People who work at a laboratory bench handle small sample tubes all day. Before opening one they need the drops brought down from its wall and cap, which takes a few seconds of spinning. A shared centrifuge means a walk and a queue. They want a mini centrifuge at each workplace with nothing to set: shut it and it runs, open it and it stops. Users load it roughly evenly, spill now and then, and wash the rotor at the sink. The outside is wiped with detergent or 70% ethanol. Rooms are at 0 to 40 °C.

We expect to sell 10,000 a year. The maker moulds plastics and assembles small appliances by hand. Its tools may have slides on the outside but no moving cores inside a piece, and it can't balance rotors one by one.

| Need | Target or limit |
|---|---|
| Tubes (given) | six of 1.5 or 2 ml, capped; body 10.8 mm, rim 13 mm, length 40 mm |
| Force at the tube's tip | at least 1,300 g with six full tubes |
| Stopping | within 5 s of opening |
| Motor supply | off before the lid's front has risen 5 mm |
| Opening | one hand, at most 5 N, without sliding on a dry bench |
| Uneven load | stays put with 0.5 g between opposite tubes |
| Rotor removal | by hand, at most 25 N |
| Spill | 2 ml round the rotor must not reach the electrics |
| Size, shut | at most 160 wide, 210 deep, 130 mm high |
| Mass | at most 1.1 kg |
| Supply (given) | 24 V DC, at most 1 A, 5.5 × 2.1 mm plug |
| Cost to make | at most €25 |

---

**What six small tubes demand**

With the tips 48 mm from the axis, 1,300 g needs √(1,300 × 9.81 / 0.048) = 515 rad/s, or 4,920 rpm. I aim for 5,400 rpm with four tubes, to leave room for drag. I expect about 5,250 rpm with six tubes and 5,600 with two.

At 5,600 rpm (586 rad/s) a full tube of 3.2 g, centred 37 mm out, pulls with 0.0032 × 0.037 × 586² = 41 N. A 0.5 g difference gives a rotating force of 6.4 N. These two loads shape the rotor and its mounting.

**How far the tubes lean**

The tubes hang by their rims, 19 mm from the axis, and lean 48° from upright. The tips then reach 19 + 39 × sin 48° = 48 mm. At 30° they would reach only 38.5 mm and give 1,190 g at 5,250 rpm, which misses the target.

The case gets a round rear of 70 mm radius at its widest. I stretch the front to 105 mm, which makes room for the latch and lid switch outside the tubes' circle. The result is an egg 140 mm wide.

**Motor under the rotor**

A belt drive with the motor to one side would be lower, but it needs a second shaft with bearings. With the motor directly below, the shut machine is 116 mm high, so the belt's saving isn't needed.

The cost aim settles the motor: a bought brushed type, size 385, rather than a brushless one with a controller. It is rated 9,000 rpm at 24 V, so a fixed 16.5 V regulator gives 9,000 × 16.5/24 = 6,190 rpm unloaded, and air drag brings that down to the working speed.

**Letting the drive float**

Screwed rigidly to the case, the drive would pass on the full 6.4 N. The rubber feet grip with about 0.925 × 9.81 × 0.6 = 5.4 N, so the machine would walk.

The motor therefore sits in a glass-filled nylon bracket with three ears on soft silicone isolators. I estimate that it sways at 2,400 rpm and rocks at 3,600, both below running speed. The run-up passes through both. The drive can swing 2 mm sideways without touching the rubber motor cover. The isolators' thin webs allow 1 mm up or down before solid shoulders take the load. The ear holes are 10.4 mm and the washers below are 11 mm, so a torn isolator can't drop the drive.

**A rotor that clicks on**

A threaded knob would need no tool, but it adds a piece and can be left loose. Instead, four fingers in the rotor snap under a 6 mm spindle. Their barbs press on a 45° flank and draw the rotor down onto a 15° cone, which centres it. Treated as a flat beam, a finger strains about 1.5 × 1.35 × 0.55 / 8.35² = 1.6% in passing. The curved section strains more, and 0.2 mm of bend stays: both must be worked out, and repeated snapping tried with detergent, before ABS is shown to last.

Three corners on the aluminium hub drive twelve pointed teeth in the rotor, so it goes on at any angle.

The rotor is moulded ABS. Machined aluminium would use up too much of the cost aim. Since rotors can't be balanced singly, the shape repeats evenly round the axis and is fed through six gates. A ring under the skirt cradles each tube 10 mm below its rim, so the 41 N doesn't lever on the hole alone.

**Shut to run, open to stop**

A lock that holds the lid until the rotor stops would need an actuator and speed sensing. I leave it out for cost and brake the rotor instead: with the lid open, a changeover switch lays a resistor across the motor.

The clear polycarbonate lid pushes an acetal plunger down 4.4 mm. The switch, adjustable in slots, is set to trip at 3.4 mm, and the latch bolt catches at 4.1 mm. The plunger's spring starts at 0.22 N/mm × 6.1 mm = 1.3 N, enough to lift the lid's front. An unlatched lid therefore rises and cuts the motor.

Button and bolt are one acetal piece. The closing lid pushes the bolt back on its ramp. Pressing the button frees the lid after 1.9 mm. At the 3 mm stop the spring gives 0.59 × (4.1 + 3) = 4.2 N. The lid opens 91° and rests past its balance.

**Weight against the finger**

The case and drive alone weigh about 0.38 kg and would grip with only 2.2 N, so pressing the button would push the machine away. Suction feet would hold, but must be peeled off at every move. Steel is simpler.

Each ballast plate weighs 73 cm² × 0.476 cm × 7.85 = 273 g. One plate gives a grip of 3.8 N, still under 4.2 N. Two give 5.4 N. A third would take the mass to 1.2 kg, over the limit. The two plates' centre of mass lies forward of the axis, which also helps against the open lid's weight.

A knock on the open lid has a long lever. With feet under the round case alone, about 3 N at the lid's top, 210 mm up, would tip the machine. The base therefore has two legs, hollow underneath, with feet 97 mm behind the axis. These bear about 110 mm behind the centre of mass, so tipping takes about 9.1 × 110 / 210 = 4.8 N. The legs use 208 of the 210 mm depth.

**Where a spill goes**

The deck has a ring recess 2 mm deep that holds over 5 ml. The collar round the motor opening stands 0.2 mm above the deck, so an overfull recess runs outward. An EPDM cover buttons into the 47 mm hole and rises under the rotor's neck. A kerb on the bracket leads stray drops forward, clear of the circuit board, and two holes drain the base.

**Making the pieces**

At 10,000 a year, moulds pay for all the plastic pieces.

- **Housing, base and latch frame:** ABS. The housing has a 2.2 mm wall and outside slides for the nose, rear and pin holes. The frame needs two slides.
- **Lid:** polycarbonate, 2 mm thick, with slides for the catch slot and pin holes.
- **Rotor, button, plunger and bracket:** injection moulded without slides.
- **Motor cover and isolators:** pressed in rubber moulds, with undercuts that strip out.
- **Hub:** turned, then milled and anodised.
- **Ballast:** blanked, pierced and zinc plated. The holes are wider than the sheet is thick.
- **Springs:** coiled stainless wire.

Bought in are the motor, lid switch, rocker switch with splash cap, hinge pin, screws, nuts, washers and feet. The circuit board is to carry the inlet socket, fuse, regulator and braking resistor, which aren't in the model yet.

**Putting it together**

1. Button the motor cover into the housing.
2. Screw the motor to its bracket, press on the hub with the shaft's rear end supported, and fit the isolators. Hang this unit on the deck's posts with washers and screws.
3. Insert the button and its spring, then the latch frame with switch and plunger.
4. Snap in the capped rocker switch.
5. Screw ballast and board to the base, connect the wires, close the case and stick on the feet.
6. Fit the lid, press in its pin and click on the rotor.

**Check against the brief**

- **Tubes:** met; six 11 mm holes pass the 10.8 mm body and stop the 13 mm rim, and the tube clears the deck by about 4 mm.
- **Force at the tip:** to be tested; 550² × 0.048 / 9.81 = 1,480 g at the expected 5,250 rpm.
- **Stopping:** to be tested; the braking resistor must first be sized to the loaded rotor's inertia.
- **Motor supply:** to be tested; about 1 mm of lift plus the switch's own return travel.
- **Opening:** to be tested; 4.2 N at the button against 5.4 N of grip, if the feet reach a friction of 0.6.
- **Uneven load:** to be tested; the rocking speed leaves the smaller margin.
- **Rotor removal:** to be tested; about 19 N expected.
- **Spill:** to be tested; the recess holds 2 ml, but the case isn't tight.
- **Size:** met; 140 wide, 208 deep over the rear legs, 116 mm high (limits 160, 210 and 130).
- **Mass:** met; 0.93 kg of 1.1 kg.
- **Supply:** to be tested; steady running stays within 12 W / 24 V = 0.5 A, but starting draws more for a moment, which the regulator must hold under 1 A.
- **Temperature and ethanol:** to be tested, as is detergent, above all at the lid's lugs and where the ABS cheeks grip the pin.
- **Cost:** not costed, so €25 isn't shown until pieces, moulds and assembly are priced; the brushed motor, moulded rotor and plain latch serve it.

Some weak spots stay open. The rotor is exposed while it slows; IEC 61010-2-020 must be checked for whether the lid needs its lock after all. The switch senses the lid and not the bolt, so a lid held down by hand can run unlatched; a second switch in series, closed only while the bolt is fully out, would cure that. Nothing senses imbalance; if a single tube makes the machine walk, it needs a vibration cut-out. The rotor's pull-off force exceeds the machine's 9 N weight, so the other hand must hold the case; the buyer has yet to agree. 
The last is tipping: a push of about 4.8 N at the top of the open lid still tips the machine, perhaps with the rotor still turning. Before release it must stay upright in a trial with the lid knocked and thrown open. If it falls, ballast must be added in front, within the 0.17 kg left.

design.py (build123d, millimetres) builds the pieces and their assembly, and ends with product, the parts list, where each made piece names the folder of its shop programs. Its other words: bodies: what moves as one, the first standing still; joins: how the copies of a body hold; joints: a tree, each at 0 in the pose drawn; after: joints that move first; holds_by: the pair that keeps a setting, or hand, or load; flexible: thin and springy; stops: copies that meet at the end of a range; followers: pushed along until they touch; springs: their two ends; cables: drawn only; order: each copy with the way it comes from, and how far; show: about six seconds of the product at work; comes_out: pulls right out; limbs: a latch, tab or flap that bends as part of its piece; yearly: how many are made in a year; spec: the ratings, loads, sizes and flows of such a product. Part 1 of 2:

FILE: design.py
from functools import cache
from math import atan2, cos, pi, radians, sin, tan

from build123d import *

WALL, LID_WALL, DRAFT = 2.2, 2, 0.6  # the roots of ribs and bosses are left sharp
UP = (Align.CENTER, Align.CENTER, Align.MIN)
DOWN = (Align.CENTER, Align.CENTER, Align.MAX)

# Egg sections about the rotor's axis: height, radius of the round rear, reach of the nose, how pointed the nose is
SOLE, SEAM, REVEAL, DECK, FULL_REAR = 1.6, 10, 0.5, 59, 0.15
BASE_ROWS = [(SOLE, 65, 100, 0.03), (2.2, 67, 102, 0.03), (4, 68.8, 103.8, 0.03), (7, 69.7, 104.7, 0.03), (SEAM, 70, 105, 0.03)]
BODY_ROWS = [(SEAM, 70, 105, 0.03), (25, 68, 100, 0.06), (40, 65.5, 95, 0.1), (55, 62.5, 89, 0.12)]
DOME_ROWS = [*BODY_ROWS[1:], (70, 58, 81.5, 0.12), (85, 51, 70.5, 0.12), (97, 42.5, 57.5, 0.12), (106, 32, 43, 0.12),
             (112, 20.5, 27, 0.12), (115, 10, 13, 0.12), (116, 2, 2.6, 0.12)]
DECK_ROWS = [(35, 63.8, 94.1, 0.09), (41, 62.8, 92, 0.1), (47, 61.6, 89.4, 0.11), (52, 60.4, 86.6, 0.12), (55.5, 59, 83.4, 0.12),
             (58, 56.6, 79, 0.12), (DECK, 53, 73, 0.12)]
LEDGE = [(-110, 39), (0, 50.5), (80, 52.6)]  # y, z on the arc that the lid lands on
RECESS_R, RECESS_Z, COLLAR_Z = 46, 57, 59.2  # the collar stands above the deck, so the recess overflows outward
DECK_HOLE_R = 23.5  # under the motor cover's lip

# Hinge
BLOCK_W, BLOCK_Y, BLOCK_TOP, CHEEK = 41, 75, 51, 3.5
PIN_Y, PIN_Z, PIN_D, PIN_L = 68, 47, 3, 40
CHEEK_HOLE, LUG_HOLE = PIN_D - 0.02, PIN_D + 0.2  # the pin is pressed into the block and runs in the lugs
KNUCKLE_R, LUG_W, LUG_PLAY, HEEL, OPEN = 3.4, 3.2, 0.3, 2, 91
LUG_OUT = BLOCK_W / 2 - CHEEK - LUG_PLAY
WEB_X = LUG_OUT - 1.5 * LUG_W - LUG_PLAY  # a web of the block carries the pin between each pair of lugs
LUG_IN = 2 * WEB_X - LUG_OUT
POCKET_Z = PIN_Z - KNUCKLE_R - 0.8
ROCKER_AT, ROCKER_CUT, CAP_T = (9, 23), (13, 19.4), 0.4  # x, z; cut-out for a 21 x 15 rocker switch
SOCKET_X, SOCKET_HOLE = -9.5, 11.5  # passes the grip of a 5.5 x 2.1 barrel plug

# Latch and interlock
BUTTON_Z, BUTTON_W, BUTTON_H, BUTTON_FACE, NOSE_LEAN, NOSE_R = 27.5, 20.5, 13, -101, 18.5, 40
BOLT_W, BOLT_Z, BOLT_T, BOLT_TIP, PLAY = 12, 43.6, 2.4, -93.6, 0.25
WINDOW, WINDOW_W, WINDOW_TOP = Location((17.3, -90.4), 25), 7.6, 48  # square to the rim, y inward
FRAME_Y, FRAME_T, FRAME_TOP, FRAME_DEPTH, TRAVEL = -76.3, 2, 46.5, 17, 3
PLATE_Y = FRAME_Y - TRAVEL - FRAME_T  # front of the plate that ties the bolt to the button
SPRING_SEAT, STEM_D = -92, 3.8
PLUNGER_AT, PLUNGER_TOP, PLUNGER_END, PLUNGER_D = (15.5, -79.5), 47, 22.1, 3.5
STROKE, OVERTRAVEL, BUSH_TOP = 4.4, 0.6, 35.6
BUSH_FLOOR = PLUNGER_END - STROKE - OVERTRAVEL
SWITCH_Z, SWITCH_PITCH, SWITCH_T, ROLLER_TOP = 27.3, 9.5, 6.4, 14.25  # the 20 x 10 microswitch trips at 14.8 and bottoms at 14
SWITCH_SET, SWITCH_SEAT_T = 1, 2.3  # slid so far either way in its slots, it is set to trip at 3.4 of the stroke; the bolt catches at 4.1
SWITCH_TABS = (-8, 0.8, 8)  # COM, NO, NC
SWITCH = Pos(PLUNGER_AT[0] + SWITCH_T / 2, PLUNGER_AT[1] + PLUNGER_D / 2 + ROLLER_TOP, SWITCH_Z) * Rot(Z=-DRAFT) * Plane((0, 0, 0), (0, 0, -1), (-1, 0, 0)).location
SWITCH_IN_FRAME = Pos(Y=-FRAME_Y) * SWITCH
BUTTON_SPRING = dict(wire=0.5, outer=5.6, active_coils=7, free_length=19.8, fitted_length=FRAME_Y - SPRING_SEAT)
PLUNGER_SPRING = dict(wire=0.35, outer=5, active_coils=6, free_length=15.5, fitted_length=PLUNGER_TOP - 2 - BUSH_TOP)

# Drive
MOTOR_Z, MOTOR_D, MOTOR_L, MOTOR_PITCH, SHAFT_D, SHAFT_L = 60.5, 27.7, 37.8, 16, 2.3, 12  # size 385
MOTOR_SEAT_T, BRACKET_R = 2.3, 18.5  # the drive swings 2 before its bracket meets the rubber cover
MOUNT_R, MOUNT_H, EAR_T, EAR_HOLE = 38, 16, 2, 10.4  # the ears can't pass the mount washers
MOUNT_SHORE_A, MOUNT_SQUEEZE = 30, 0.5  # the drive sways at 2,400 rpm and rocks at 3,600, and runs above both
MOUNT_D, MOUNT_BORE, MOUNT_WEB, MOUNT_TRAVEL = 12, 9, 0.6, 1  # the drive floats so far up or down
MOUNT_Z = RECESS_Z - WALL - MOUNT_H
MOUNTS = [(MOUNT_R * cos(radians(a)), MOUNT_R * sin(radians(a))) for a in (90, 210, 330)]
SEAT_Z, SPINDLE_D, SPINDLE_L = 73, 6, 14.7  # the origin of hub and rotor is level with the top of the motor cover
NECK_D, FLANK_Z = 4.5, 1.3  # the barbs press on a 45 degree flank above the spindle's neck, and draw the rotor onto the cone
CONE_R, CONE_TOP, CONE_FOOT, CONE_LEAN = 5.8, -1, -3.2, 15  # centres the rotor
KEY_R, HUB_D, HUB_END = 7.4, 14.6, -6.5  # three sharp corners under the cone drive the rotor
TEETH, TOOTH_GRIP, TOOTH_POINT = 12, 0.8, 2.9  # the rotor's pointed teeth turn those corners into line
HUB_BORE, HUB_BORE_L, HUB_DRILL = SHAFT_D - 0.02, 6.3, 2  # pressed on to a gauged height, with the shaft's rear end supported
PLACES, FIRST_PLACE, TUBE_HOLE, TUBE_LEAD, TUBE_TILT = 6, 48, 11, 0.5, 48  # rotor holes for 1.5 and 2 ml tubes
MOUTH_R, MOUTH_Z, ROTOR_R, ROTOR_H, SKIRT_Z, DISH_Z, NECK_R = 19, 18, 36, 25.5, 15, 11.3, 12.8
DISH_T, ROTOR_BORE, FINGER_ROOT, BARB, BARB_PRELOAD = 2.8, SPINDLE_D + 0.06, DISH_Z - 2, 0.55, 0.2
BARB_Z = FLANK_Z - BARB + BARB_PRELOAD
BELL_R, BELL_END = 9, CONE_FOOT - TOOTH_GRIP - TOOTH_POINT
TUBE_AXIS = Plane((MOUTH_R, 0, MOUTH_Z), x_dir=(0, 1, 0), z_dir=(-sin(radians(TUBE_TILT)), 0, cos(radians(TUBE_TILT))))

# Inside the case
BOSS_D, PILOT, PILLAR_TOP, WASHER_T = 6, 2.4, 45, 0.8  # for 2.9 thread-forming screws
CASE_SCREWS = [(-42, 28), (42, 28), (-24, -52), (24, -52)]
FRAME_SCREWS = [(-5, -70.5), (5, -70.5)]
BALLAST_Z, BALLAST_T, PLATES, BALLAST_SCREWS = 4.8, 4.76, 2, [(-40, -16), (40, -16)]
BALLAST_TOP = BALLAST_Z + PLATES * BALLAST_T
DRAINS = [(0, -76), (0, 22)]
BALLAST_OUTLINE, BALLAST_CORNER, BALLAST_HOLES = [(-62, 6), (-58, -24), (-39, -66), (39, -66), (58, -24), (62, 6)], 6, (6.6, 13)
BOARD_Z, BOARD_T, BOARD_SCREWS = 12, 1.6, [(-30.5, 14.5), (26.5, 14.5), (-2, 47.5)]
BOARD_OUTLINE = [(-35, 10), (31, 10), (31, 30), (9, 52), (-2, 52), (-2, 72), (-17, 72), (-17, 52), (-35, 52)]
HEADERS = {"J2": (-30, 40), "J3": (12.5, 18.4), "J4": (15, 30)}  # pin 1 for the rocker switch, lid switch and motor
HEADER_PITCH, SOCKET_Z = {"J2": 2.5, "J3": 2.5, "J4": 2}, BOARD_Z + BOARD_T + 6.5  # no plug fits another's header
FOOT_D, FOOT_H, FOOT_ROW = 8, 2.2, (58, 92, 0.03)
REAR_FEET, LEG_W, LEG_Y, LEG_LEAN = [(-34, 97), (34, 97)], 12, 68, (0, -6, -35)  # legs behind the hinge steady the open lid; their tops fall from LEG_Y on


def egg_points(radius, nose, pointed, count, start=0.0):
    turns = [(sin(t), cos(t)) for t in (2 * pi * (k + start) / count for k in range(count))]
    return [(radius * s * (1 + (FULL_REAR * (c > 0) - pointed) * c * c), c * (radius if c > 0 else nose)) for s, c in turns]


def egg(rows):
    """A smooth solid through egg sections."""
    return Solid.make_loft([Wire([Edge.make_spline([Vector(x, y, z) for x, y in egg_points(*size, 16)], periodic=True, parameters=list(range(17)))])
                            for z, *size in rows])


def inset(rows, depth, flat_top=True):
    """The sections of the surface that lies so deep under the given one."""
    leans = [0, *(atan2(a[1] - b[1], b[0] - a[0]) for a, b in zip(rows, rows[2:])), pi / 2 * flat_top]
    return [(z - depth * sin(t), radius - depth * cos(t), nose - depth * cos(t), pointed) for (z, radius, nose, pointed), t in zip(rows, leans)]


def above_ledge(rise=0.0):
    with BuildPart() as space:
        with BuildSketch(Plane.YZ):
            with BuildLine():
                arc = ThreePointArc(*[(y, z + rise) for y, z in LEDGE])
                Polyline(arc @ 1, (LEDGE[-1][0], 150), (LEDGE[0][0], 150), arc @ 0)
            make_face()
        extrude(amount=110, both=True)
    return space.part


def post(x, y, z, d, height, draft=DRAFT):
    """A drafted round with the diameter d at its free end z; it widens over height, upward or downward."""
    flip = Location((x, y, z), (180 * (height < 0), 0, 0))
    return Solid.make_cone(d / 2, d / 2 + abs(height) * tan(radians(draft)), abs(height), Plane(flip))


def pilots(spots, mouth, bottom):
    return [post(x, y, mouth, PILOT, bottom - mouth, -DRAFT) for x, y in spots]


@cache
def hull(depth):
    """Body and raised deck as one solid, so deep under the housing's skin."""
    with BuildPart() as body:
        add(egg(inset(BODY_ROWS, depth, flat_top=False)))
        add(above_ledge(-depth), mode=Mode.SUBTRACT)
        if not depth:
            fillet(body.faces().filter_by(GeomType.CYLINDER).edges(), 0.7)
        add(egg(inset(DECK_ROWS, depth)))
        with BuildSketch(Plane.XZ) as recess:  # ring recess
            with Locations((0, RECESS_Z - depth)):
                Polygon((0, 0), (RECESS_R - 1.6 + depth / 2, 0), (RECESS_R + 2.4 + depth / 2, 5), (0, 5), align=None)
            fillet(recess.vertices().group_by(Axis.Y)[0].sort_by(Axis.X)[-1], 2 + depth)
        revolve(axis=Axis.Z, mode=Mode.SUBTRACT)
        with BuildSketch(Plane.XZ) as collar:
            with Locations((0, RECESS_Z - depth)):
                Polygon((0, COLLAR_Z - RECESS_Z), (27, COLLAR_Z - RECESS_Z), (33, 0), (33, -1), (0, -1), align=None)
            fillet(collar.vertices().group_by(Axis.Y)[-1].sort_by(Axis.X)[-1], 8)
        revolve(axis=Axis.Z)
    return body.part


def front_openings():
    """Button hole and bolt slot."""
    with BuildPart() as cutter:
        with BuildSketch(Plane.XZ.offset(90)):
            with Locations((0, BUTTON_Z)):
                Ellipse(BUTTON_W / 2 + PLAY, BUTTON_H / 2 + PLAY)
        extrude(amount=60)
        with BuildSketch(Plane.XZ.offset(86)):
            with Locations((0, BOLT_Z + BOLT_T / 2)):
                RectangleRounded(BOLT_W + 2 * PLAY, BOLT_T + 0.4, 0.4)
        extrude(amount=64)
    return cutter.part


def window_opening():
    """The plunger's window, which runs on down through the ledge."""
    with BuildPart() as cutter:
        with BuildSketch(Plane(WINDOW * Pos(0, 1.6, WINDOW_TOP))):
            Rectangle(WINDOW_W, 7.5, align=(Align.CENTER, Align.MIN))
        extrude(amount=-11, taper=-DRAFT)
    return cutter.part


def rear_openings():
    """Cut-out for the rocker switch and hole for the DC plug."""
    with BuildPart() as cutter:
        with BuildSketch(Plane.XZ.offset(3 - BLOCK_Y)):
            with Locations(ROCKER_AT):
                Rectangle(*ROCKER_CUT)
            with Locations((SOCKET_X, SOCKET_Z)):
                Circle(SOCKET_HOLE / 2)
        extrude(amount=-50)
    return cutter.part


def pin_hole(way):
    """The countersunk hole for the hinge pin through one cheek and its web."""
    with BuildPart() as cutter:
        with BuildSketch():
            Polygon((WEB_X - LUG_W, 0), (WEB_X - LUG_W, CHEEK_HOLE / 2), (PIN_L / 2 - 0.3, CHEEK_HOLE / 2), (PIN_L / 2 + 0.7, CHEEK_HOLE / 2 + 1),
                    (100, CHEEK_HOLE / 2 + 1), (100, 0), align=None)
        revolve(axis=Axis.X)
    return Location((0, PIN_Y, PIN_Z), 90 - 90 * way) * cutter.part


@cache
def make_housing():
    with BuildPart() as block:  # hinge block; the sill behind its pocket stops the open lid
        with BuildSketch(Plane.XZ.offset(-BLOCK_Y)):
            with Locations((0, SEAM)):
                Trapezoid(BLOCK_W + 0.8, BLOCK_TOP - SEAM, 90 - DRAFT, align=(Align.CENTER, Align.MIN))
        extrude(amount=20)
        fillet(block.faces().sort_by(Axis.Y)[-1].edges().sort_by(Axis.Z)[1:], 0.8)
        for z, rear in ((POCKET_Z, PIN_Y + KNUCKLE_R + 0.7), (PIN_Z - HEEL, BLOCK_Y + 5)):
            with BuildSketch(Plane.XY.offset(z)):
                with Locations((0, rear)):
                    Rectangle(BLOCK_W - 2 * CHEEK + 2 * (z - PIN_Z) * tan(radians(DRAFT)), 30, align=(Align.CENTER, Align.MAX))
            extrude(amount=10, taper=-DRAFT, mode=Mode.SUBTRACT)
        with BuildSketch(Plane.XY.offset(POCKET_Z)):
            with Locations((0, PIN_Y + KNUCKLE_R + 0.9)), GridLocations(2 * WEB_X, 0, 2, 1):
                Rectangle(LUG_W, 16, align=(Align.CENTER, Align.MAX))
        extrude(amount=PIN_Z + KNUCKLE_R - POCKET_Z, taper=DRAFT)
        fillet(block.edges(Select.LAST).filter_by(Axis.X).group_by(Axis.Z)[-1].group_by(Axis.Y)[-1], KNUCKLE_R)
    with BuildPart() as ribs:
        for x, y in CASE_SCREWS:
            add(post(x, y, PILLAR_TOP, BOSS_D, 14))
        for x, y in FRAME_SCREWS:
            add(post(x, y, FRAME_TOP, BOSS_D, 13))
        for x, y in MOUNTS:
            add(post(x, y, MOUNT_Z, BOSS_D - 0.1, MOUNT_H + 2))
        with BuildSketch(Plane.XY.offset(FRAME_TOP)):  # ribs that keep the latch frame from tipping
            with Locations((0, FRAME_Y + FRAME_DEPTH - 1.2)):
                Rectangle(24, 1.2)
            with Locations(*FRAME_SCREWS):
                Rectangle(1.2, 10, align=(Align.CENTER, Align.MIN))
        extrude(amount=13, taper=-DRAFT)
        add(post(*PLUNGER_AT, PLUNGER_TOP, 2, 12))  # the plunger's upper stop
        with BuildSketch(Plane.XY.offset(BUTTON_Z + 9)):  # guides of the bolt, and the button's outer stop
            with Locations((0, PLATE_Y - 10.1)), GridLocations(BOLT_W + 2.2, 0, 2, 1):
                Rectangle(1.1, 20)
        extrude(amount=22, taper=-DRAFT)
        add(hull(WALL / 2), mode=Mode.INTERSECT)
    with BuildPart() as housing:
        add([hull(0), block.part])
        add(hull(WALL), mode=Mode.SUBTRACT)
        with BuildSketch(Plane.XY.offset(SEAM)):  # the block is hollow, and open to the inside
            with Locations((0, BLOCK_Y - 1.8)):
                Rectangle(BLOCK_W + 0.8 - 2 * WALL, 22, align=(Align.CENTER, Align.MAX))
        extrude(amount=POCKET_Z - WALL - SEAM, taper=DRAFT, mode=Mode.SUBTRACT)
        split(bisect_by=Plane.XY.offset(SEAM + REVEAL))
        add([front_openings(), window_opening(), rear_openings()], mode=Mode.SUBTRACT)
        add(ribs.part)
        Cylinder(DECK_HOLE_R, COLLAR_Z + 1, align=UP, mode=Mode.SUBTRACT)
        add([pin_hole(way) for way in (1, -1)], mode=Mode.SUBTRACT)
        add(pilots(CASE_SCREWS, PILLAR_TOP, DECK - 2.6) + pilots(FRAME_SCREWS, FRAME_TOP, DECK - 2.6), mode=Mode.SUBTRACT)
        add(pilots(MOUNTS, MOUNT_Z, RECESS_Z - 1.8), mode=Mode.SUBTRACT)
    return housing.part


@cache
def make_base():
    floor, peg = SOLE + WALL, BALLAST_TOP - 0.3
    with BuildPart() as tongue:  # closes the hinge block from below
        with BuildSketch(Plane.XY.offset(SEAM)):
            with Locations((0, BLOCK_Y)):
                RectangleRounded(BLOCK_W + 0.8, 24, 1, align=(Align.CENTER, Align.MAX))
        extrude(amount=SOLE + 1 - SEAM, taper=3)
        fillet(tongue.faces().sort_by(Axis.Z)[0].edges(), 0.5)
    with BuildPart() as hollows:  # open below, so the legs need no slides
        with BuildSketch(Plane.XY.offset(SEAM - WALL)):
            with Locations(*[(x, y - LEG_W / 2) for x, y in REAR_FEET]):
                Rectangle(LEG_W - 4, 45, align=(Align.CENTER, Align.MAX))
        extrude(amount=-SEAM, taper=-DRAFT)
        split(bisect_by=Plane((0, LEG_Y, SEAM - WALL), z_dir=LEG_LEAN))
    with BuildPart() as legs:
        with BuildSketch(Plane.XY.offset(SEAM)):
            with Locations(*[(x, y + LEG_W / 2) for x, y in REAR_FEET]):
                RectangleRounded(LEG_W, 53, 5, align=(Align.CENTER, Align.MAX))
        extrude(amount=SOLE - SEAM, taper=DRAFT)
        split(bisect_by=Plane((0, LEG_Y, SEAM), z_dir=LEG_LEAN))
        add(hollows.part, mode=Mode.SUBTRACT)
    with BuildPart() as base:
        add(egg([(SEAM - 1, 67.6, 102.5, 0.03), (SEAM + 2, 67.3, 101.9, 0.03)]))  # lip inside the housing's rim
        with Locations((0, BLOCK_Y, SEAM)):
            Box(BLOCK_W, 30, 3, align=UP, mode=Mode.SUBTRACT)
        add([egg(BASE_ROWS), tongue.part, legs.part])
        add(egg([(floor, 63.6, 98.4, 0.03), (5.5, 65.6, 100.2, 0.03), (8.5, 66.1, 100.7, 0.03), (SEAM + 3, 66.2, 100.8, 0.03)]), mode=Mode.SUBTRACT)
        with BuildSketch(Plane.XY.offset(floor + 1)):
            with Locations((0, BLOCK_Y - 2.6)):
                Rectangle(BLOCK_W - 4.4, 16, align=(Align.CENTER, Align.MAX))
        extrude(amount=SEAM, taper=-2, mode=Mode.SUBTRACT)
        add([post(x, y, PILLAR_TOP, 9.6, SOLE + 1 - PILLAR_TOP, 0.8) for x, y in CASE_SCREWS])
        add([post(x, y, BOARD_Z, BOSS_D, SOLE + 1 - BOARD_Z) for x, y in BOARD_SCREWS])
        add([post(x, y, peg, BOSS_D, SOLE + 1 - peg) for x, y in BALLAST_SCREWS])
        with BuildSketch(Plane.XY.offset(BALLAST_Z)):  # ribs under the ballast
            with Locations((0, BALLAST_SCREWS[0][1])):
                Rectangle(110, 1.2)
            with Locations((0, -31)), GridLocations(26, 0, 2, 1):
                Rectangle(1.2, 66)
            with Locations(*BALLAST_SCREWS):
                Rectangle(1.2, 32)
        extrude(amount=SOLE + 1 - BALLAST_Z, taper=-1)
        add([post(x, y, PILLAR_TOP - 2, 6.4, SOLE - PILLAR_TOP, 0.8) for x, y in CASE_SCREWS], mode=Mode.SUBTRACT)
        with Locations(*[(x, y, PILLAR_TOP) for x, y in CASE_SCREWS]):
            Hole(1.8, 3)
        add(pilots(BOARD_SCREWS, BOARD_Z, floor - 0.9) + pilots(BALLAST_SCREWS, peg, floor - 0.9), mode=Mode.SUBTRACT)
        with Locations(*[(x, y, floor) for x, y in DRAINS]):
            Hole(2, WALL + 1)
        with Locations(*egg_points(*FOOT_ROW, 12, 0.5), *REAR_FEET):
            Cylinder(FOOT_D / 2 + 0.3, FOOT_H, align=UP, mode=Mode.SUBTRACT)
    return base.part


def catch_opening():
    return Solid.make_box(BOLT_W + 3.5, 62, 4.1, Plane((-BOLT_W / 2 - 1.75, -150, BOLT_Z - 0.3)))


def lug_gaps(*outline):
    """The three gaps between the lid's lugs, with this outline about the pin."""
    with BuildPart() as gaps:
        for x, half in ((0, LUG_IN), *[(way * WEB_X, LUG_W / 2 + LUG_PLAY) for way in (1, -1)]):
            with BuildSketch(Plane.YZ.offset(x)):
                with Locations((PIN_Y, PIN_Z)):
                    Polygon(*outline, align=None)
            extrude(amount=half, both=True)
    return gaps.part


@cache
def make_lid():
    """Built shut, in the housing's coordinates."""
    with BuildPart() as hinge:  # two pairs of lugs under a bridge; their heels meet the block's sill
        with BuildSketch(Plane.YZ):
            with Locations((PIN_Y, PIN_Z)):
                Circle(KNUCKLE_R)
                with Locations(Rot(Z=OPEN - 90)):
                    Polygon((HEEL, 0), (HEEL, 7), (-10.5, 13), (-9, 5.9), (-4.2, 5.9), (-3.3, -0.4), align=None)
        extrude(amount=LUG_OUT, both=True)
        add(lug_gaps((5, -5), (5, 3.5), (-4.2, 6), (-13, 6), (-13, -5)), mode=Mode.SUBTRACT)
        with Locations((0, PIN_Y, PIN_Z)):
            Cylinder(LUG_HOLE / 2, BLOCK_W, rotation=(0, 90, 0), mode=Mode.SUBTRACT)
    with BuildPart() as rib:  # works the switch plunger
        with BuildSketch(Plane(WINDOW * Pos(Z=PLUNGER_TOP - 0.9 - STROKE))):
            with Locations((0, 3)):
                Rectangle(1.4, 2.4)
        extrude(amount=9, taper=-DRAFT)
        add(egg(inset(DOME_ROWS, LID_WALL / 2)), mode=Mode.INTERSECT)
    with BuildPart() as lid:
        add(egg(DOME_ROWS))
        add(above_ledge(), mode=Mode.INTERSECT)
        add(hinge.part)
        add(egg(inset(DOME_ROWS, LID_WALL)), mode=Mode.SUBTRACT)
        add(catch_opening(), mode=Mode.SUBTRACT)
        add(rib.part)
    return lid.part


def dish(z, depth=0.0):
    """Radius and height of a point so deep under the rotor's cone."""
    return MOUTH_R + (z - MOUTH_Z) / tan(radians(TUBE_TILT)) + depth / sin(radians(TUBE_TILT)), z


def cone(z):
    """Radius and height of a point on the cone that centres the rotor."""
    return CONE_R + (CONE_TOP - z) * tan(radians(CONE_LEAN)), z


@cache
def make_rotor():
    bore, barb, rim, roof = ROTOR_BORE / 2, SPINDLE_D / 2 - BARB, SKIRT_Z - 0.4, FINGER_ROOT
    mouth, teeth_top, half = KEY_R + 0.2, CONE_FOOT + 0.4, pi / TEETH
    with BuildPart() as tooth:  # its flanks lie 0.1 off the hub's flats
        root, crest = mouth + 0.1, mouth / 2 / cos(pi / 3 - half)
        for z in (teeth_top, BELL_END + TOOTH_POINT):
            with BuildSketch(Plane.XY.offset(z)):
                Polygon((crest, 0), (root, crest - root), (root, root - crest), align=None)
        loft([*tooth.pending_faces, Vertex(root, 0, BELL_END)], ruled=True)
        add(post(0, 0, teeth_top, 2 * cone(CONE_FOOT)[0], -5), mode=Mode.SUBTRACT)
    with BuildPart() as rotor:
        with BuildSketch(Plane.XZ) as profile:
            rounded = {(4.3, SPINDLE_L - 0.2): 0.6, dish(12.9): 2, dish(ROTOR_H): 2, (28.2, ROTOR_H): 1.8, (29.6, 22): 3, (ROTOR_R + 0.6, rim): 0.7}
            boss, *dish_and_skirt = rounded
            hidden = {(30.3, 18.5): 0.5, (28, 21.6): 0.6, dish(21.6, DISH_T): 0.6, (bore + 1.35, roof): 0.4}
            behind_ring, before_ring, crest, finger = hidden
            Polygon((bore + 0.055, SPINDLE_L - 0.2), boss, (5.2, DISH_Z), (11.2, DISH_Z), (11.5, DISH_Z + 0.5), *dish_and_skirt, (ROTOR_R - 2, rim),
                    behind_ring, (30.2, rim + 0.1), (28.1, rim + 0.1), before_ring,  # ring that cradles the tubes 10 below their rims
                    crest, dish(7.1, DISH_T), (NECK_R, 1.3), (NECK_R - 1.6, 1.3), (NECK_R - 1.7, roof),
                    (BELL_R + 0.18, roof), (BELL_R, BELL_END), (mouth + 0.05, BELL_END), (mouth, teeth_top),  # bell that sits on the hub
                    cone(teeth_top), cone(CONE_TOP + 0.4), (CONE_R - 0.23, roof),
                    finger, (bore + 1, CONE_TOP + 0.4), (bore, CONE_TOP + 0.4),  # sleeve with a barb round its end
                    (barb, BARB_Z - 0.2), (barb, BARB_Z), (bore - 0.08, BARB_Z + bore - 0.08 - barb), align=None)
            for corner, radius in (rounded | hidden).items():
                fillet(profile.vertices().sort_by_distance((*corner, 0))[0], radius)
        revolve(axis=Axis.Z)
        with PolarLocations(0, TEETH, 180 / TEETH):
            add(tooth.part)
        with BuildSketch(Plane.XY.offset(roof)):  # slits part the sleeve into four fingers
            with PolarLocations(3.2, 4, 45):
                Rectangle(3.6, 2.3)
        extrude(amount=CONE_TOP - roof, taper=-DRAFT, mode=Mode.SUBTRACT)
        with BuildSketch(*[Plane.XZ.rotated((0, 0, k * 360 / PLACES + side)) for k in range(PLACES) for side in (-3, 3)]):  # two gussets behind each tube
            Polygon((29, SKIRT_Z), (34.3, SKIRT_Z), (29, 20.5), align=None)
        extrude(amount=0.8, both=True)
        with PolarLocations(0, PLACES), Locations(TUBE_AXIS.offset(-TUBE_LEAD)):
            Cylinder(TUBE_HOLE / 2, 12, align=DOWN, mode=Mode.SUBTRACT)
            Cone(TUBE_HOLE / 2, TUBE_HOLE / 2 + 1.6, 1.6, align=UP, mode=Mode.SUBTRACT)  # lead-in
    return rotor.part


@cache
def make_hub():
    spindle, neck = SPINDLE_D / 2, NECK_D / 2
    with BuildPart() as flats:
        with BuildSketch(Plane.XY.offset(HUB_END)):
            Circle(HUB_D)
            RegularPolygon(KEY_R, 3, mode=Mode.SUBTRACT)
        extrude(amount=CONE_FOOT + 0.1 - HUB_END)
    with BuildPart() as hub:
        with BuildSketch(Plane.XZ) as profile:
            Polygon((0, HUB_END), (HUB_D / 2, HUB_END), (HUB_D / 2, CONE_FOOT), cone(CONE_FOOT), cone(CONE_TOP - 0.3), (CONE_R - 0.3, CONE_TOP),
                    (neck, CONE_TOP), (neck, FLANK_Z + neck - spindle), (spindle, FLANK_Z), (spindle, SPINDLE_L - 1), (spindle - 0.5, SPINDLE_L),
                    (0, SPINDLE_L), align=None)
            fillet(profile.vertices().sort_by_distance((neck, CONE_TOP, 0))[0], 0.4)
            with Locations((0, HUB_END)):
                Polygon((0, 0), (HUB_BORE / 2 + 0.3, 0), (HUB_BORE / 2, 0.3), (HUB_BORE / 2, HUB_BORE_L), (HUB_DRILL / 2, HUB_BORE_L),
                        (HUB_DRILL / 2, HUB_BORE_L + 0.5), (0, HUB_BORE_L + 1.1), align=None, mode=Mode.SUBTRACT)
        revolve(axis=Axis.Z)
        add(flats.part, mode=Mode.SUBTRACT)
    return hub.part


@cache
def make_motor_cover():
    """A rubber pedestal that seals the deck's hole; the origin is on the collar. Its top falls away from the opening, under the rotor's neck."""
    top, groove = SEAT_Z - COLLAR_Z, DECK_HOLE_R + 0.3
    with BuildPart() as cover:
        with BuildSketch(Plane.XZ) as profile:
            Polygon((11.6, top), (17, top - 0.3), (25.2, 0.3), (25.2, 0),
                    (groove, 0), (groove, -WALL), (25, -WALL), (25, -2.8), (23, -4.6), (21.4, -4.6),  # groove and bead, buttoned into the hole
                    (21.3, 2.3), (15.8, top - 2.3), (11.6, top - 2), align=None)
            fillet(profile.vertices().sort_by_distance((17, top, 0))[0], 6)
            fillet(profile.vertices().sort_by_distance((15.8, top - 2.3, 0))[0], 4)
        revolve(axis=Axis.Z)
    return cover.part


@cache
def make_motor_bracket():
    """Carries the motor, whose face is the origin and whose bearing stands proud of the top"""
    ears, top = MOUNT_Z + (MOUNT_H - EAR_T) / 2 - MOTOR_Z, MOTOR_SEAT_T - 0.5
    with BuildPart() as bracket:
        with BuildSketch(Plane.XZ) as profile:
            Polygon((5.05, 0), (5.05, top), (BRACKET_R, top), (BRACKET_R + 0.3, ears), (BRACKET_R - 1.7, ears), (BRACKET_R - 2, 0), align=None)
            fillet(profile.vertices().sort_by_distance((BRACKET_R, top, 0))[0], 1)
        revolve(axis=Axis.Z)
        with BuildSketch(Plane.XY.offset(ears)):
            with PolarLocations(MOUNT_R, 3, 90):
                Circle(EAR_HOLE / 2 + 3)
                with Locations(Location((-28, 0), -90)):
                    Trapezoid(30, 28, 76.3, align=(Align.CENTER, Align.MIN))
                Circle(EAR_HOLE / 2, mode=Mode.SUBTRACT)
            Circle(BRACKET_R - 1, mode=Mode.SUBTRACT)
        extrude(amount=EAR_T)
        with BuildSketch(Plane.XY.offset(top)):  # a kerb leads drips off at the front, clear of the board
            Circle(14)
            Circle(12.7, mode=Mode.SUBTRACT)
            Rectangle(12, 15, align=(Align.CENTER, Align.MAX), mode=Mode.SUBTRACT)
        extrude(amount=1.5)
        with BuildSketch(Plane.XY.offset(top)):
            with GridLocations(MOTOR_PITCH, 0, 2, 1):
                Circle(2.7)
        extrude(amount=MOTOR_SEAT_T - top)
        with GridLocations(MOTOR_PITCH, 0, 2, 1):
            Cylinder(1.45, 5, mode=Mode.SUBTRACT)
    return bracket.part


@cache
def make_isolator():
    """A hollow barrel whose collar holds the ear. A thin web at each end springs it on a lip round the post,
    and its shoulders are the stops against deck and washer. Silicone of 30 Shore A"""
    groove, bore, lip, barrel = EAR_HOLE / 2, MOUNT_BORE / 2, BOSS_D / 2, MOUNT_D / 2
    end, shoulder = (MOUNT_H + MOUNT_SQUEEZE) / 2, MOUNT_H / 2 - MOUNT_TRAVEL
    with BuildPart() as isolator:
        with BuildSketch(Plane.XZ) as profile:
            rounded = {(barrel, shoulder): 0.3, (lip + MOUNT_WEB, shoulder): 0.3, (lip, shoulder - MOUNT_WEB): 0.5, (bore, shoulder - MOUNT_WEB): 0.3}
            edge, lip_root, *under_web = rounded
            Polygon((bore, 0), (groove, 0), (groove, EAR_T / 2), (groove + 1.9, EAR_T / 2), (groove + 1.9, 2.2), (barrel, 2.8), edge, lip_root,
                    (lip + MOUNT_WEB, end), (lip, end), *under_web, align=None)
            for corner, radius in rounded.items():
                fillet(profile.vertices().sort_by_distance((*corner, 0))[0], radius)
            mirror(about=Plane.XZ)
        revolve(axis=Axis.Z)
    return isolator.part


@cache
def make_button():
    """Release button and latch bolt in one; the origin is on its axis, at the front of the plate."""
    def nose(depth):
        lean = Pos(Y=BUTTON_FACE - PLATE_Y) * Rot(X=-NOSE_LEAN)
        return lean * Solid.make_cylinder(NOSE_R - depth, 60, Plane((0, NOSE_R, -30)))

    rise, tip = BOLT_Z - BUTTON_Z, BOLT_TIP - PLATE_Y
    with BuildPart() as hollow:
        for ahead, wall in ((-FRAME_T, 1.3), (25, 1.9)):
            with BuildSketch(Plane.XZ.offset(ahead)):
                Ellipse(BUTTON_W / 2 - wall, BUTTON_H / 2 - wall)
        loft()
        add(nose(2), mode=Mode.INTERSECT)
        with BuildSketch(Plane.XZ.offset(PLATE_Y - SPRING_SEAT)):  # crossed ribs seat the spring
            Rectangle(BUTTON_W, 1)
            Rectangle(1, BUTTON_H)
        extrude(amount=14, taper=-DRAFT, mode=Mode.SUBTRACT)
    with BuildPart() as symbol:
        with BuildSketch(Plane.XZ.offset(10)):
            Polygon((-2.6, -1), (2.6, -1), (0, 2.8), align=None)
            with Locations((0, -2.4)):
                Rectangle(5.2, 1)
        extrude(amount=15)
        add(nose(0.25), mode=Mode.SUBTRACT)
    with BuildPart() as bolt:
        with BuildSketch(Plane.XZ):
            with Locations((0, rise + BOLT_T / 2)):
                RectangleRounded(BOLT_W + 0.2, BOLT_T + 0.2, 0.6)
        extrude(amount=-tip, taper=DRAFT)
        with Locations((0, tip + NOSE_R, rise)):  # the lid runs down a ramp that ends at the underside, so it can't hang on the tip
            Cone(NOSE_R + 4.2, NOSE_R - 4.2, 10, mode=Mode.INTERSECT)
    with BuildPart() as button:
        for ahead, grow in ((0, 0.3), (25, -0.25)):
            with BuildSketch(Plane.XZ.offset(ahead)):
                Ellipse(BUTTON_W / 2 + grow, BUTTON_H / 2 + grow)
        loft()
        add(nose(0), mode=Mode.INTERSECT)
        fillet(button.faces().filter_by(GeomType.CYLINDER).edges(), 0.8)
        with BuildSketch(Plane.XZ):
            Ellipse(BUTTON_W / 2 + 0.8, BUTTON_H / 2 + 0.8)
            Rectangle(BOLT_W + 4, rise + BOLT_T + 0.2, align=(Align.CENTER, Align.MIN))
        extrude(amount=-FRAME_T)
        add(bolt.part)
        add([hollow.part, symbol.part], mode=Mode.SUBTRACT)
        with BuildSketch(Plane.XZ.offset(PLATE_Y - BUTTON_FACE - 1.2)):  # guide stem
            Circle(STEM_D / 2 + 0.1)
        extrude(amount=BUTTON_FACE + 0.7 - FRAME_Y - FRAME_T, taper=0.7)
    return button.part


@cache
def make_plunger():
    """The origin is on the stem's axis, under the head. The stem's ramp wedges the switch's roller aside at the end of the stroke."""
    window = Pos(-PLUNGER_AT[0], -PLUNGER_AT[1]) * WINDOW
    with BuildPart() as plunger:
        with BuildSketch(Plane(window * Plane.YZ.location)):
            Polygon((2.5, 0), (4.2, -1.5), (4.6, -4), (6, -4), (6.1, 0), (9.4, 0), (9.4, 2), (7.1, 2), (4.4, 1.1), (2.5, 1.1), align=None)
        extrude(amount=WINDOW_W / 2 - 0.4, both=True)
        Cylinder(3, 2, align=UP)
        add(post(0, 0, PLUNGER_END - PLUNGER_TOP + 2, PLUNGER_D, PLUNGER_TOP - 2 - PLUNGER_END))
        with BuildSketch(Plane.YZ):
            with Locations((PLUNGER_D / 2, PLUNGER_END - PLUNGER_TOP + 2)):
                Polygon((-2.5, 0), (0.5, 0), (0.5, 3.6), align=None)
        extrude(amount=PLUNGER_D, both=True, mode=Mode.SUBTRACT)
    return plunger.part


@cache
def make_latch_frame():
    """Guides button and plunger, and carries the lid switch; the origin is under its front face, in line with the button"""
    back, foot = Plane.XZ.offset(-FRAME_T), BUSH_FLOOR - 2
    axis_x, axis_y = PLUNGER_AT[0], PLUNGER_AT[1] - FRAME_Y
    side = axis_x + SWITCH_T / 2 - (axis_y + PLUNGER_D / 2 + ROLLER_TOP - FRAME_T) * tan(radians(DRAFT))
    with BuildPart() as flange:
        with BuildSketch(Plane.XY.offset(FRAME_TOP)):
            with Locations((4.3, 1)):
                Trapezoid(32.6, FRAME_DEPTH - 1, 86, align=(Align.CENTER, Align.MIN))
        extrude(amount=-3)
        split(bisect_by=Plane((0, FRAME_DEPTH, FRAME_TOP - 2), z_dir=(0, -0.02, 1)))
    with BuildPart() as frame:
        with BuildSketch(back):  # gussets
            with Locations((0, 33)), GridLocations(20, 0, 2, 1):
                Rectangle(1.6, 24)
        extrude(amount=FRAME_T + 0.5 - FRAME_DEPTH, taper=DRAFT)
        split(bisect_by=Plane((0, FRAME_T, 21.5), z_dir=(0, -1.5, 1)))
        with BuildSketch(Plane.XZ) as wall:
            Polygon((-12, FRAME_TOP), (-12, 19), (6, 19), (9, foot), (side + SWITCH_SEAT_T, foot), (side + SWITCH_SEAT_T, FRAME_TOP), align=None)
            fillet(wall.vertices().filter_by_position(Axis.Y, 0, 40), 1.5)
        extrude(amount=-FRAME_T)
        add(flange.part)
        with BuildSketch(back):  # the switch's seat
            with Locations((side, 17.5)):
                Rectangle(SWITCH_SEAT_T, FRAME_TOP - 19.2, align=Align.MIN)
        extrude(amount=FRAME_T + 0.2 - FRAME_DEPTH, taper=DRAFT)
        with BuildSketch(Plane(SWITCH_IN_FRAME).offset(-1)):  # ribs that keep the nuts from turning
            with GridLocations(SWITCH_PITCH - 5.4, 0, 2, 1):
                Rectangle(1.1, 6)
        extrude(amount=-2.6)
        with BuildSketch(Plane.XY.offset(foot)):  # the plunger's bush, whose floor is its lower stop
            with Locations((axis_x, axis_y)):
                Circle(3.5)
                with Locations((0, 2)):
                    Rectangle(7, 4)
        extrude(amount=BUSH_TOP - foot)
        add([*frame_pins(), switch_slots(), roller_room()], mode=Mode.SUBTRACT)
        with BuildSketch(Plane.XZ):
            with Locations((0.7, BUTTON_Z)):
                SlotCenterToCenter(1.4, STEM_D)
        extrude(amount=-FRAME_T, mode=Mode.SUBTRACT)
    return frame.part


def frame_pins():
    """The latch frame's upright holes."""
    return [Pos(Y=-FRAME_Y) * pin for pin in (post(*PLUNGER_AT, BUSH_FLOOR, PLUNGER_D + 0.2, 40), *[post(x, y, FRAME_TOP - 3, 3, 10) for x, y in FRAME_SCREWS])]


def roller_room():
    """The window through which the lid switch's roller reaches into the plunger's bush."""
    with BuildPart() as cutter:
        for ahead, low in ((1, BUSH_FLOOR), (-1.3, BUSH_FLOOR - 3)):
            front = PLUNGER_AT[1] - FRAME_Y - ahead
            with BuildSketch(Plane.XZ.offset(-front)):
                with Locations((PLUNGER_AT[0], low)):
                    Rectangle(4.4, PLUNGER_END + 2.3 - low, align=(Align.CENTER, Align.MIN))
            extrude(amount=front - FRAME_T, taper=-DRAFT)
    return cutter.part


def switch_slots():
    """The slots in which the lid switch is set."""
    with BuildPart() as cutter:
        with BuildSketch(Plane(SWITCH_IN_FRAME).offset(0.3)):
            with GridLocations(SWITCH_PITCH, 0, 2, 1):
                SlotCenterToCenter(2 * SWITCH_SET, 2.2, rotation=90)
        extrude(amount=-4, taper=-DRAFT)
    return cutter.part


@cache
def make_ballast():
    with BuildPart() as ballast:
        with BuildSketch() as outline:
            Polygon(*BALLAST_OUTLINE, align=None)
            fillet(outline.vertices(), BALLAST_CORNER)
            for spots, d in zip((BALLAST_SCREWS, CASE_SCREWS[2:]), BALLAST_HOLES):
                with Locations(*spots):
                    Circle(d / 2, mode=Mode.SUBTRACT)
        extrude(amount=BALLAST_T)
    return ballast.part


@cache
def make_board():
    with BuildPart() as board:
        with BuildSketch() as outline:
            Polygon(*BOARD_OUTLINE, align=None)
            fillet(outline.vertices(), 1.5)
            with Locations(*BOARD_SCREWS):
                Circle(1.6, mode=Mode.SUBTRACT)
        extrude(amount=BOARD_T)
    return board.part


def tube(outer, inner, length):
    with BuildPart() as ring:
        Cylinder(outer / 2, length, align=UP)
        Cylinder(inner / 2, length, align=UP, mode=Mode.SUBTRACT)
    return ring.part


def make_button_spring():
    return tube(BUTTON_SPRING["outer"], BUTTON_SPRING["outer"] - 2 * BUTTON_SPRING["wire"], BUTTON_SPRING["fitted_length"])


def make_plunger_spring():
    return tube(PLUNGER_SPRING["outer"], PLUNGER_SPRING["outer"] - 2 * PLUNGER_SPRING["wire"], PLUNGER_SPRING["fitted_length"])


# Bought parts
def make_screw(d, length, head_d, head_h, point):
    with BuildPart() as screw:
        with BuildSketch(Plane.XZ):
            Polygon((0, -length), (max(d / 2 - point / 2, 0.1 * d), -length), (d / 2, point - length), (d / 2, 0), (head_d / 2, 0),
                    (head_d / 2, head_h / 2), (head_d / 3.2, head_h), (0, head_h), align=None)
        revolve(axis=Axis.Z)
        with Locations(Location((0, 0, head_h)), Location((0, 0, head_h), 90)):
            Box(head_d / 2, d / 5, head_h, mode=Mode.SUBTRACT)
    return screw.part


def make_nut(d, across, height):
    with BuildPart() as nut:
        with BuildSketch():
            RegularPolygon(across / 2, 6, major_radius=False, rotation=30)
            Circle(d / 2, mode=Mode.SUBTRACT)
        extrude(amount=height)
    return nut.part


def make_hinge_pin():
    with BuildPart() as pin:
        Cylinder(PIN_D / 2, PIN_L, align=UP)
        chamfer(pin.edges().filter_by(GeomType.CIRCLE), 0.3)
        with BuildSketch(Plane.XY.offset(PIN_L - 0.4)):  # the knurl bites into one cheek
            with PolarLocations(PIN_D / 2 - 0.2, 12):
                RegularPolygon(0.26, 4)
        extrude(amount=-2.5)
    return pin.part


def make_foot():
    with BuildPart() as foot:
        Cone(FOOT_D / 2 - 0.5, FOOT_D / 2, FOOT_H, align=DOWN)
        fillet(foot.edges().group_by(Axis.Z)[0], 0.6)
    return foot.part


def make_motor():
    with BuildPart() as motor:
        Cylinder(MOTOR_D / 2, MOTOR_L - 5.5, align=DOWN)
        fillet(motor.faces().sort_by(Axis.Z)[-1].edges(), 0.9)
        Cylinder(MOTOR_D / 2 - 0.5, MOTOR_L, align=DOWN)  # end cap
        Cylinder(5, 2, align=UP)  # front bearing
        Cylinder(SHAFT_D / 2 + 0.02, 6, mode=Mode.SUBTRACT)
        with Locations((0, 0, -MOTOR_L)):
            Cylinder(5, 2.5, align=DOWN)
            with GridLocations(18, 0, 2, 1):
                Box(0.4, 2.8, 5, align=DOWN)  # terminals
        with GridLocations(MOTOR_PITCH, 0, 2, 1):
            Cylinder(1.25, 7, mode=Mode.SUBTRACT)
    return motor.part


def make_motor_shaft():
    """Only the end that stands out of the motor"""
    with BuildPart() as shaft:
        with Locations((0, 0, SHAFT_L)):
            Cylinder(SHAFT_D / 2, SHAFT_L + 2.9, align=DOWN)
        chamfer(shaft.edges().group_by(Axis.Z)[-1], 0.2)
    return shaft.part


def make_lid_switch():
    with BuildPart() as case:
        with Locations((0, 2.2)):
            Box(19.8, 10.2, SWITCH_T, align=UP)
        chamfer(case.edges().filter_by(Axis.Z), 0.4)
        with GridLocations(SWITCH_PITCH, 0, 2, 1):
            Cylinder(1.175, SWITCH_T, align=UP, mode=Mode.SUBTRACT)
        with Locations((-2.5, 5.9, SWITCH_T / 2)):
            Box(2.9, 2.8, 2.1, mode=Mode.SUBTRACT)
        with Locations((-8.6, 7.6, SWITCH_T / 2)):
            Cylinder(0.65, 3.8, mode=Mode.SUBTRACT)
        with BuildSketch(Plane.XY.offset(SWITCH_T - 1.2)):  # joint of case and cover
            with Locations((0, 2.2)):
                Rectangle(19.8, 10.2)
                Rectangle(19.4, 9.8, mode=Mode.SUBTRACT)
        extrude(amount=0.15, mode=Mode.SUBTRACT)
    return case.part


def make_lid_switch_terminals():
    with BuildPart() as tabs:
        with Locations(*[(x, -6.1, SWITCH_T / 2) for x in SWITCH_TABS]):
            Box(0.5, 6.4, 3.2)
            with Locations((0, -1)):
                Cylinder(0.8, 2, rotation=(0, 90, 0), mode=Mode.SUBTRACT)
    return tabs.part


def make_lid_switch_lever():
    with BuildPart() as lever:
        with Locations(Location((-8.6, 7.6, SWITCH_T / 2), 12.5)):
            Cylinder(0.6, 3.6)
            Box(16, 0.3, 3.6, align=(Align.MIN, Align.CENTER, Align.CENTER))
            with Locations((16, 2)), Locations((0, 0, -1.65), (0, 0, 1.65)):
                Box(2, 4.3, 0.3)
            with Locations((16, 3.4)):  # roller
                Cylinder(2.4, 3)
                Cylinder(0.6, 4)
        with Locations((-2.5, 7.58, SWITCH_T / 2)):
            Cylinder(1, 2.55, rotation=(90, 0, 0))
    return lever.part


def make_power_switch():
    with BuildPart() as housing:
        Box(21, 15, 2, align=UP)
        fillet(housing.edges().filter_by(Axis.Z), 1)
        Box(18.9, 12.7, 12.5, align=DOWN)
        with BuildSketch(Plane.XZ):  # snap wedges
            Polygon((9.4, -0.8), (10.15, -2.9), (9.4, -8.1), align=None)
            mirror(about=Plane.YZ)
        extrude(amount=2.9, both=True)
        with Locations((0, 0, -4.6)):
            Box(16.9, 11.3, 8, align=UP, mode=Mode.SUBTRACT)
        with Locations((0, 0, 1)):
            Cylinder(0.65, 12.2, rotation=(90, 0, 0), mode=Mode.SUBTRACT)
        with Locations((0, 0, -12.5), (7, 0, -12.5)):
            Box(0.8, 4.8, 7.5, align=DOWN)
    return housing.part

def make_power_rocker():
    with BuildPart() as rocker:
        with BuildSketch(Plane.XZ):
            with Locations(Location((0, 1), 10)):
                Circle(8.3)
                Polygon((0, 1.3), (-8.3, 2.75), (-8.3, -2), (8.3, -2), (8.3, 2.75), align=None, mode=Mode.INTERSECT)
        extrude(amount=5.5, both=True)
        with Locations((0, 0, 1)):
            Cylinder(0.6, 12.1, rotation=(90, 0, 0))
    return rocker.part


def make_splash_cap():
    """Its flange is caught under the switch's rim."""
    with BuildPart() as cap:
        for grow, low, mode in ((1.2, -CAP_T, Mode.ADD), (0, 0, Mode.SUBTRACT)):
            with BuildSketch(Plane.XZ):
                Polygon(*[(way * (x + grow / 2), z) for way in (1, -1) for x, z in [(10.5, low), (10.5, 2.6), (8.5, 5.7 + grow / 2)][::way]], align=None)
            extrude(amount=7.5 + grow / 2, both=True, mode=mode)
        Box(19.2, 13, 1, mode=Mode.SUBTRACT)
    return cap.part


LID_OPEN = Pos(0, PIN_Y, PIN_Z) * Rot(X=-OPEN) * Pos(0, -PIN_Y, -PIN_Z)
ROCKER = Plane((ROCKER_AT[0], BLOCK_Y + CAP_T, ROCKER_AT[1]), x_dir=(0, 0, 1), z_dir=(0, 1, 0)).location
ROTOR, FROM_BELOW = Location((0, 0, SEAT_Z), FIRST_PLACE), Rot(X=180)

if __name__ == "__main__":
    screw, washer, foot = make_screw(2.9, 9.5, 5.5, 2.4, 2.3), tube(11, 3.7, WASHER_T), make_foot()
    switch_screw, switch_nut, motor_screw = make_screw(2, 12, 4, 1.6, 0.3), make_nut(2, 4, 1.6), make_screw(2.5, 5, 5, 2.1, 0.3)
    assembly = Compound(children=[
        Location() * make_housing(),  # Housing-1
        Location() * make_base(),  # Base-1
        LID_OPEN * make_lid(),  # Lid-1
        Location((-PIN_L / 2, PIN_Y, PIN_Z), (0, 90, 0)) * make_hinge_pin(),  # Hinge pin-1
        ROTOR * make_rotor(),  # Rotor-1
        ROTOR * make_hub(),  # Hub-1
        Pos(Z=COLLAR_Z) * make_motor_cover(),  # Motor cover-1
        Pos(Z=MOTOR_Z) * make_motor_bracket(),  # Motor bracket-1
        Pos(Z=MOTOR_Z) * make_motor(),  # Motor-1
        Pos(Z=MOTOR_Z) * make_motor_shaft(),  # Motor shaft-1
        *[Pos(way * MOTOR_PITCH / 2, 0, MOTOR_Z + MOTOR_SEAT_T) * motor_screw for way in (-1, 1)],  # Motor screw, thread lock
        *[Pos(x, y, MOUNT_Z + MOUNT_H / 2) * make_isolator() for x, y in MOUNTS],  # Isolator
        *[Pos(x, y, MOUNT_Z - WASHER_T) * washer for x, y in MOUNTS],  # Mount washer
        *[Pos(x, y, MOUNT_Z - WASHER_T) * FROM_BELOW * screw for x, y in MOUNTS],  # Mount screw
        Pos(0, PLATE_Y, BUTTON_Z) * make_button(),  # Release button-1
        Location((0, SPRING_SEAT, BUTTON_Z), (-90, 0, 0)) * make_button_spring(),  # Button spring-1
        Pos(*PLUNGER_AT, PLUNGER_TOP - 2) * make_plunger(),  # Switch plunger-1
        Pos(*PLUNGER_AT, BUSH_TOP) * make_plunger_spring(),  # Plunger spring-1
        Pos(Y=FRAME_Y) * make_latch_frame(),  # Latch frame-1
        *[Pos(x, y, FRAME_TOP - 2.3) * FROM_BELOW * screw for x, y in FRAME_SCREWS],  # Frame screw
        SWITCH * make_lid_switch(),  # Lid switch-1
        SWITCH * make_lid_switch_lever(),  # Lid switch lever-1
        SWITCH * make_lid_switch_terminals(),  # Lid switch terminals-1
        *[SWITCH * Pos(way * SWITCH_PITCH / 2, 0, SWITCH_T) * switch_screw for way in (-1, 1)],  # Switch screw
        *[SWITCH * Pos(way * SWITCH_PITCH / 2, 0, -SWITCH_SEAT_T) * FROM_BELOW * switch_nut for way in (-1, 1)],  # Switch nut
        ROCKER * make_power_switch(),  # Power switch-1
        ROCKER * make_power_rocker(),  # Power rocker-1
        ROCKER * make_splash_cap(),  # Splash cap-1
        Pos(Z=BOARD_Z) * make_board(),  # Circuit board-1
        *[Pos(x, y, BOARD_Z + BOARD_T) * screw for x, y in BOARD_SCREWS],  # Board screw
        *[Pos(Z=BALLAST_Z + k * BALLAST_T) * make_ballast() for k in range(PLATES)],  # Ballast
        *[Pos(x, y, BALLAST_TOP) * washer for x, y in BALLAST_SCREWS],  # Ballast washer
        *[Pos(x, y, BALLAST_TOP + WASHER_T) * screw for x, y in BALLAST_SCREWS],  # Ballast screw
        *[Pos(x, y, PILLAR_TOP - 2) * FROM_BELOW * screw for x, y in CASE_SCREWS],  # Case screw
        *[Pos(x, y, FOOT_H) * foot for x, y in [*egg_points(*FOOT_ROW, 12, 0.5), *REAR_FEET]],  # Foot
    ])


def wire(colour, start, leaving, via, header, pin):
    x, y = HEADERS[header]
    end = ["frame", [x + pin * HEADER_PITCH[header], y, BOARD_Z + BOARD_T + 5], [0, 0, -1]]
    return {"d": 1.3, "finish": f"{colour} plastic", "through": [["frame", list(start), leaving], *[["frame", *stop] for stop in via], end]}


def copies(name, count):
    return [f"{name}-{k + 1}" for k in range(count)]


def finger_box(root):
    corners = [(root * Pos(*corner)).position for corner in ((-1.4, -2.3, CONE_TOP - FINGER_ROOT), (1.3, 2.3, -0.1))]
    return [[round(end(values), 2) for values in zip(*corners)] for end in (min, max)]


def moulded(folder, material, finish):
    return {"folder": folder, "material": material, "finish": finish}


def act(name, move, grip, at, by, curve, source="worked"):
    return {"act": name, **move, "from": curve[0][0], "to": curve[-1][0], "grip": grip, "at": list(at),
            "hold": "Housing-1", "by": by, "curve": curve, "source": source}


LID_CATCH, LID_TOP = (LID_OPEN * Pos(0, -92, 47.5)).position, (LID_OPEN * Pos(0, 20.5, 112)).position
TUBE_MOUTH, ROTOR_RIM = (ROTOR * TUBE_AXIS.location).position, (ROTOR_R - 0.5, 0, SEAT_Z + SKIRT_Z)
FINGERS = {f"finger {k + 1}": Rot(Z=90 * k) * Pos(3.6, 0, FINGER_ROOT) for k in range(4)}
GUESSED = "guessed, as usual for such parts"
MOTOR = "small brushed DC motor 385, 24 V, 9000 rpm"
MICROSWITCH = "subminiature microswitch with lever, roller, 20 x 10, 5 A, solder"
ROCKER_SWITCH = "rectangular rocker switch 21 x 15, cut-out 19.2 x 13, 1-pole, 6 A"
SCREW = {"bought": "TAPPING 2.9x9.5"}
WASHER = {"bought": "large or penny washer ISO7093 M3.5, 11 x 0.8, zinc steel", "material": "steel", "finish": "zinc steel", "grams": 0.53}

product = {
    "name": "mini centrifuge",
    "yearly": 10000,
    "pieces": {
        "Housing": moulded("housing", "ABS", "#f3f0e4 plastic"),
        "Base": moulded("base", "ABS", "black plastic"),
        "Lid": moulded("lid", "PC", "clear"),
        "Rotor": moulded("rotor", "ABS", "#0c0c10 plastic"),
        "Motor cover": moulded("motor_cover", "rubber EPDM", "#17181b rubber"),
        "Motor bracket": moulded("motor_bracket", "PA6-GF30", "black plastic"),
        "Release button": moulded("button", "acetal (POM)", "black plastic"),
        "Switch plunger": moulded("plunger", "acetal (POM)", "black plastic"),
        "Latch frame": moulded("latch_frame", "ABS", "black plastic"),
        "Isolator": moulded("isolator", "silicone", "grey rubber"),
        "Hub": {"folder": "hub", "material": "aluminium 6061-T6", "finish": "#18181a anodised"},
        "Ballast": {"folder": "ballast", "material": "mild steel S235", "finish": "zinc steel"},
        "Button spring": {"folder": "button_spring", "material": "stainless steel 304", "finish": "stainless steel"},
        "Plunger spring": {"folder": "plunger_spring", "material": "stainless steel 304", "finish": "stainless steel"},
        "Circuit board": {"folder": "board", "material": "FR4", "finish": "green plastic"},
        "Motor": {"bought": MOTOR, "material": "steel", "finish": "zinc steel", "grams": 75,
                  "threads": [{"male": False, "d": 2.5, "pitch": 0.45, "from": [x, 0, 0], "to": [x, 0, -3]} for x in (-MOTOR_PITCH / 2, MOTOR_PITCH / 2)]},
        "Motor shaft": {"bought": MOTOR, "material": "steel", "finish": "steel", "grams": 0.5},
        "Lid switch": {"bought": MICROSWITCH, "material": "pbt", "finish": "black plastic", "grams": 1.3},
        "Lid switch terminals": {"bought": MICROSWITCH, "material": "brass", "finish": "silver-plated", "grams": 0.28},
        "Lid switch lever": {"bought": MICROSWITCH, "material": "stainless steel 301", "finish": "stainless steel", "grams": 0.25},
        "Power switch": {"bought": ROCKER_SWITCH, "material": "pa66", "finish": "black plastic", "grams": 2.8},
        "Power rocker": {"bought": ROCKER_SWITCH, "material": "pa66", "finish": "black plastic", "grams": 0.9},
        "Splash cap": {"bought": "clear sealing boot for a 21 x 15 rocker switch", "material": "silicone", "finish": "clear", "grams": 0.6, "flexible": True},
        "Hinge pin": {"bought": "knurled pin 3 x 40, straight knurl at one end", "material": "stainless steel 304", "finish": "stainless steel", "grams": 2.2},
        "Motor screw, thread lock": {"bought": "ISO7045 M2.5x5"},
        "Switch screw": {"bought": "ISO7045 M2x12"}, "Switch nut": {"bought": "ISO4032 M2"},
        "Mount screw": SCREW, "Frame screw": SCREW, "Board screw": SCREW, "Ballast screw": SCREW, "Case screw": SCREW,
        "Mount washer": WASHER, "Ballast washer": WASHER,
        "Foot": {"bought": "FOOT 8x2.2"},
    },
    # Motor and bracket float on the isolators and are not fast to the frame
    "bodies": {"frame": ["Housing-1"], "lid": ["Lid-1"], "button": ["Release button-1"], "plunger": ["Switch plunger-1"], "lever": ["Lid switch lever-1"],
               "rocker": ["Power rocker-1"], "spindle": ["Motor shaft-1", "Hub-1"], "rotor": ["Rotor-1"]},
    "joins": [["Hinge pin-1", "Housing-1", "press"], ["Hub-1", "Motor shaft-1", "press"], ["Power switch-1", "Housing-1", "snap"],
              ["Motor cover-1", "Housing-1", "snap"], *[[foot, "Base-1", "glue"] for foot in copies("Foot", 14)]],  # the feet are self-adhesive
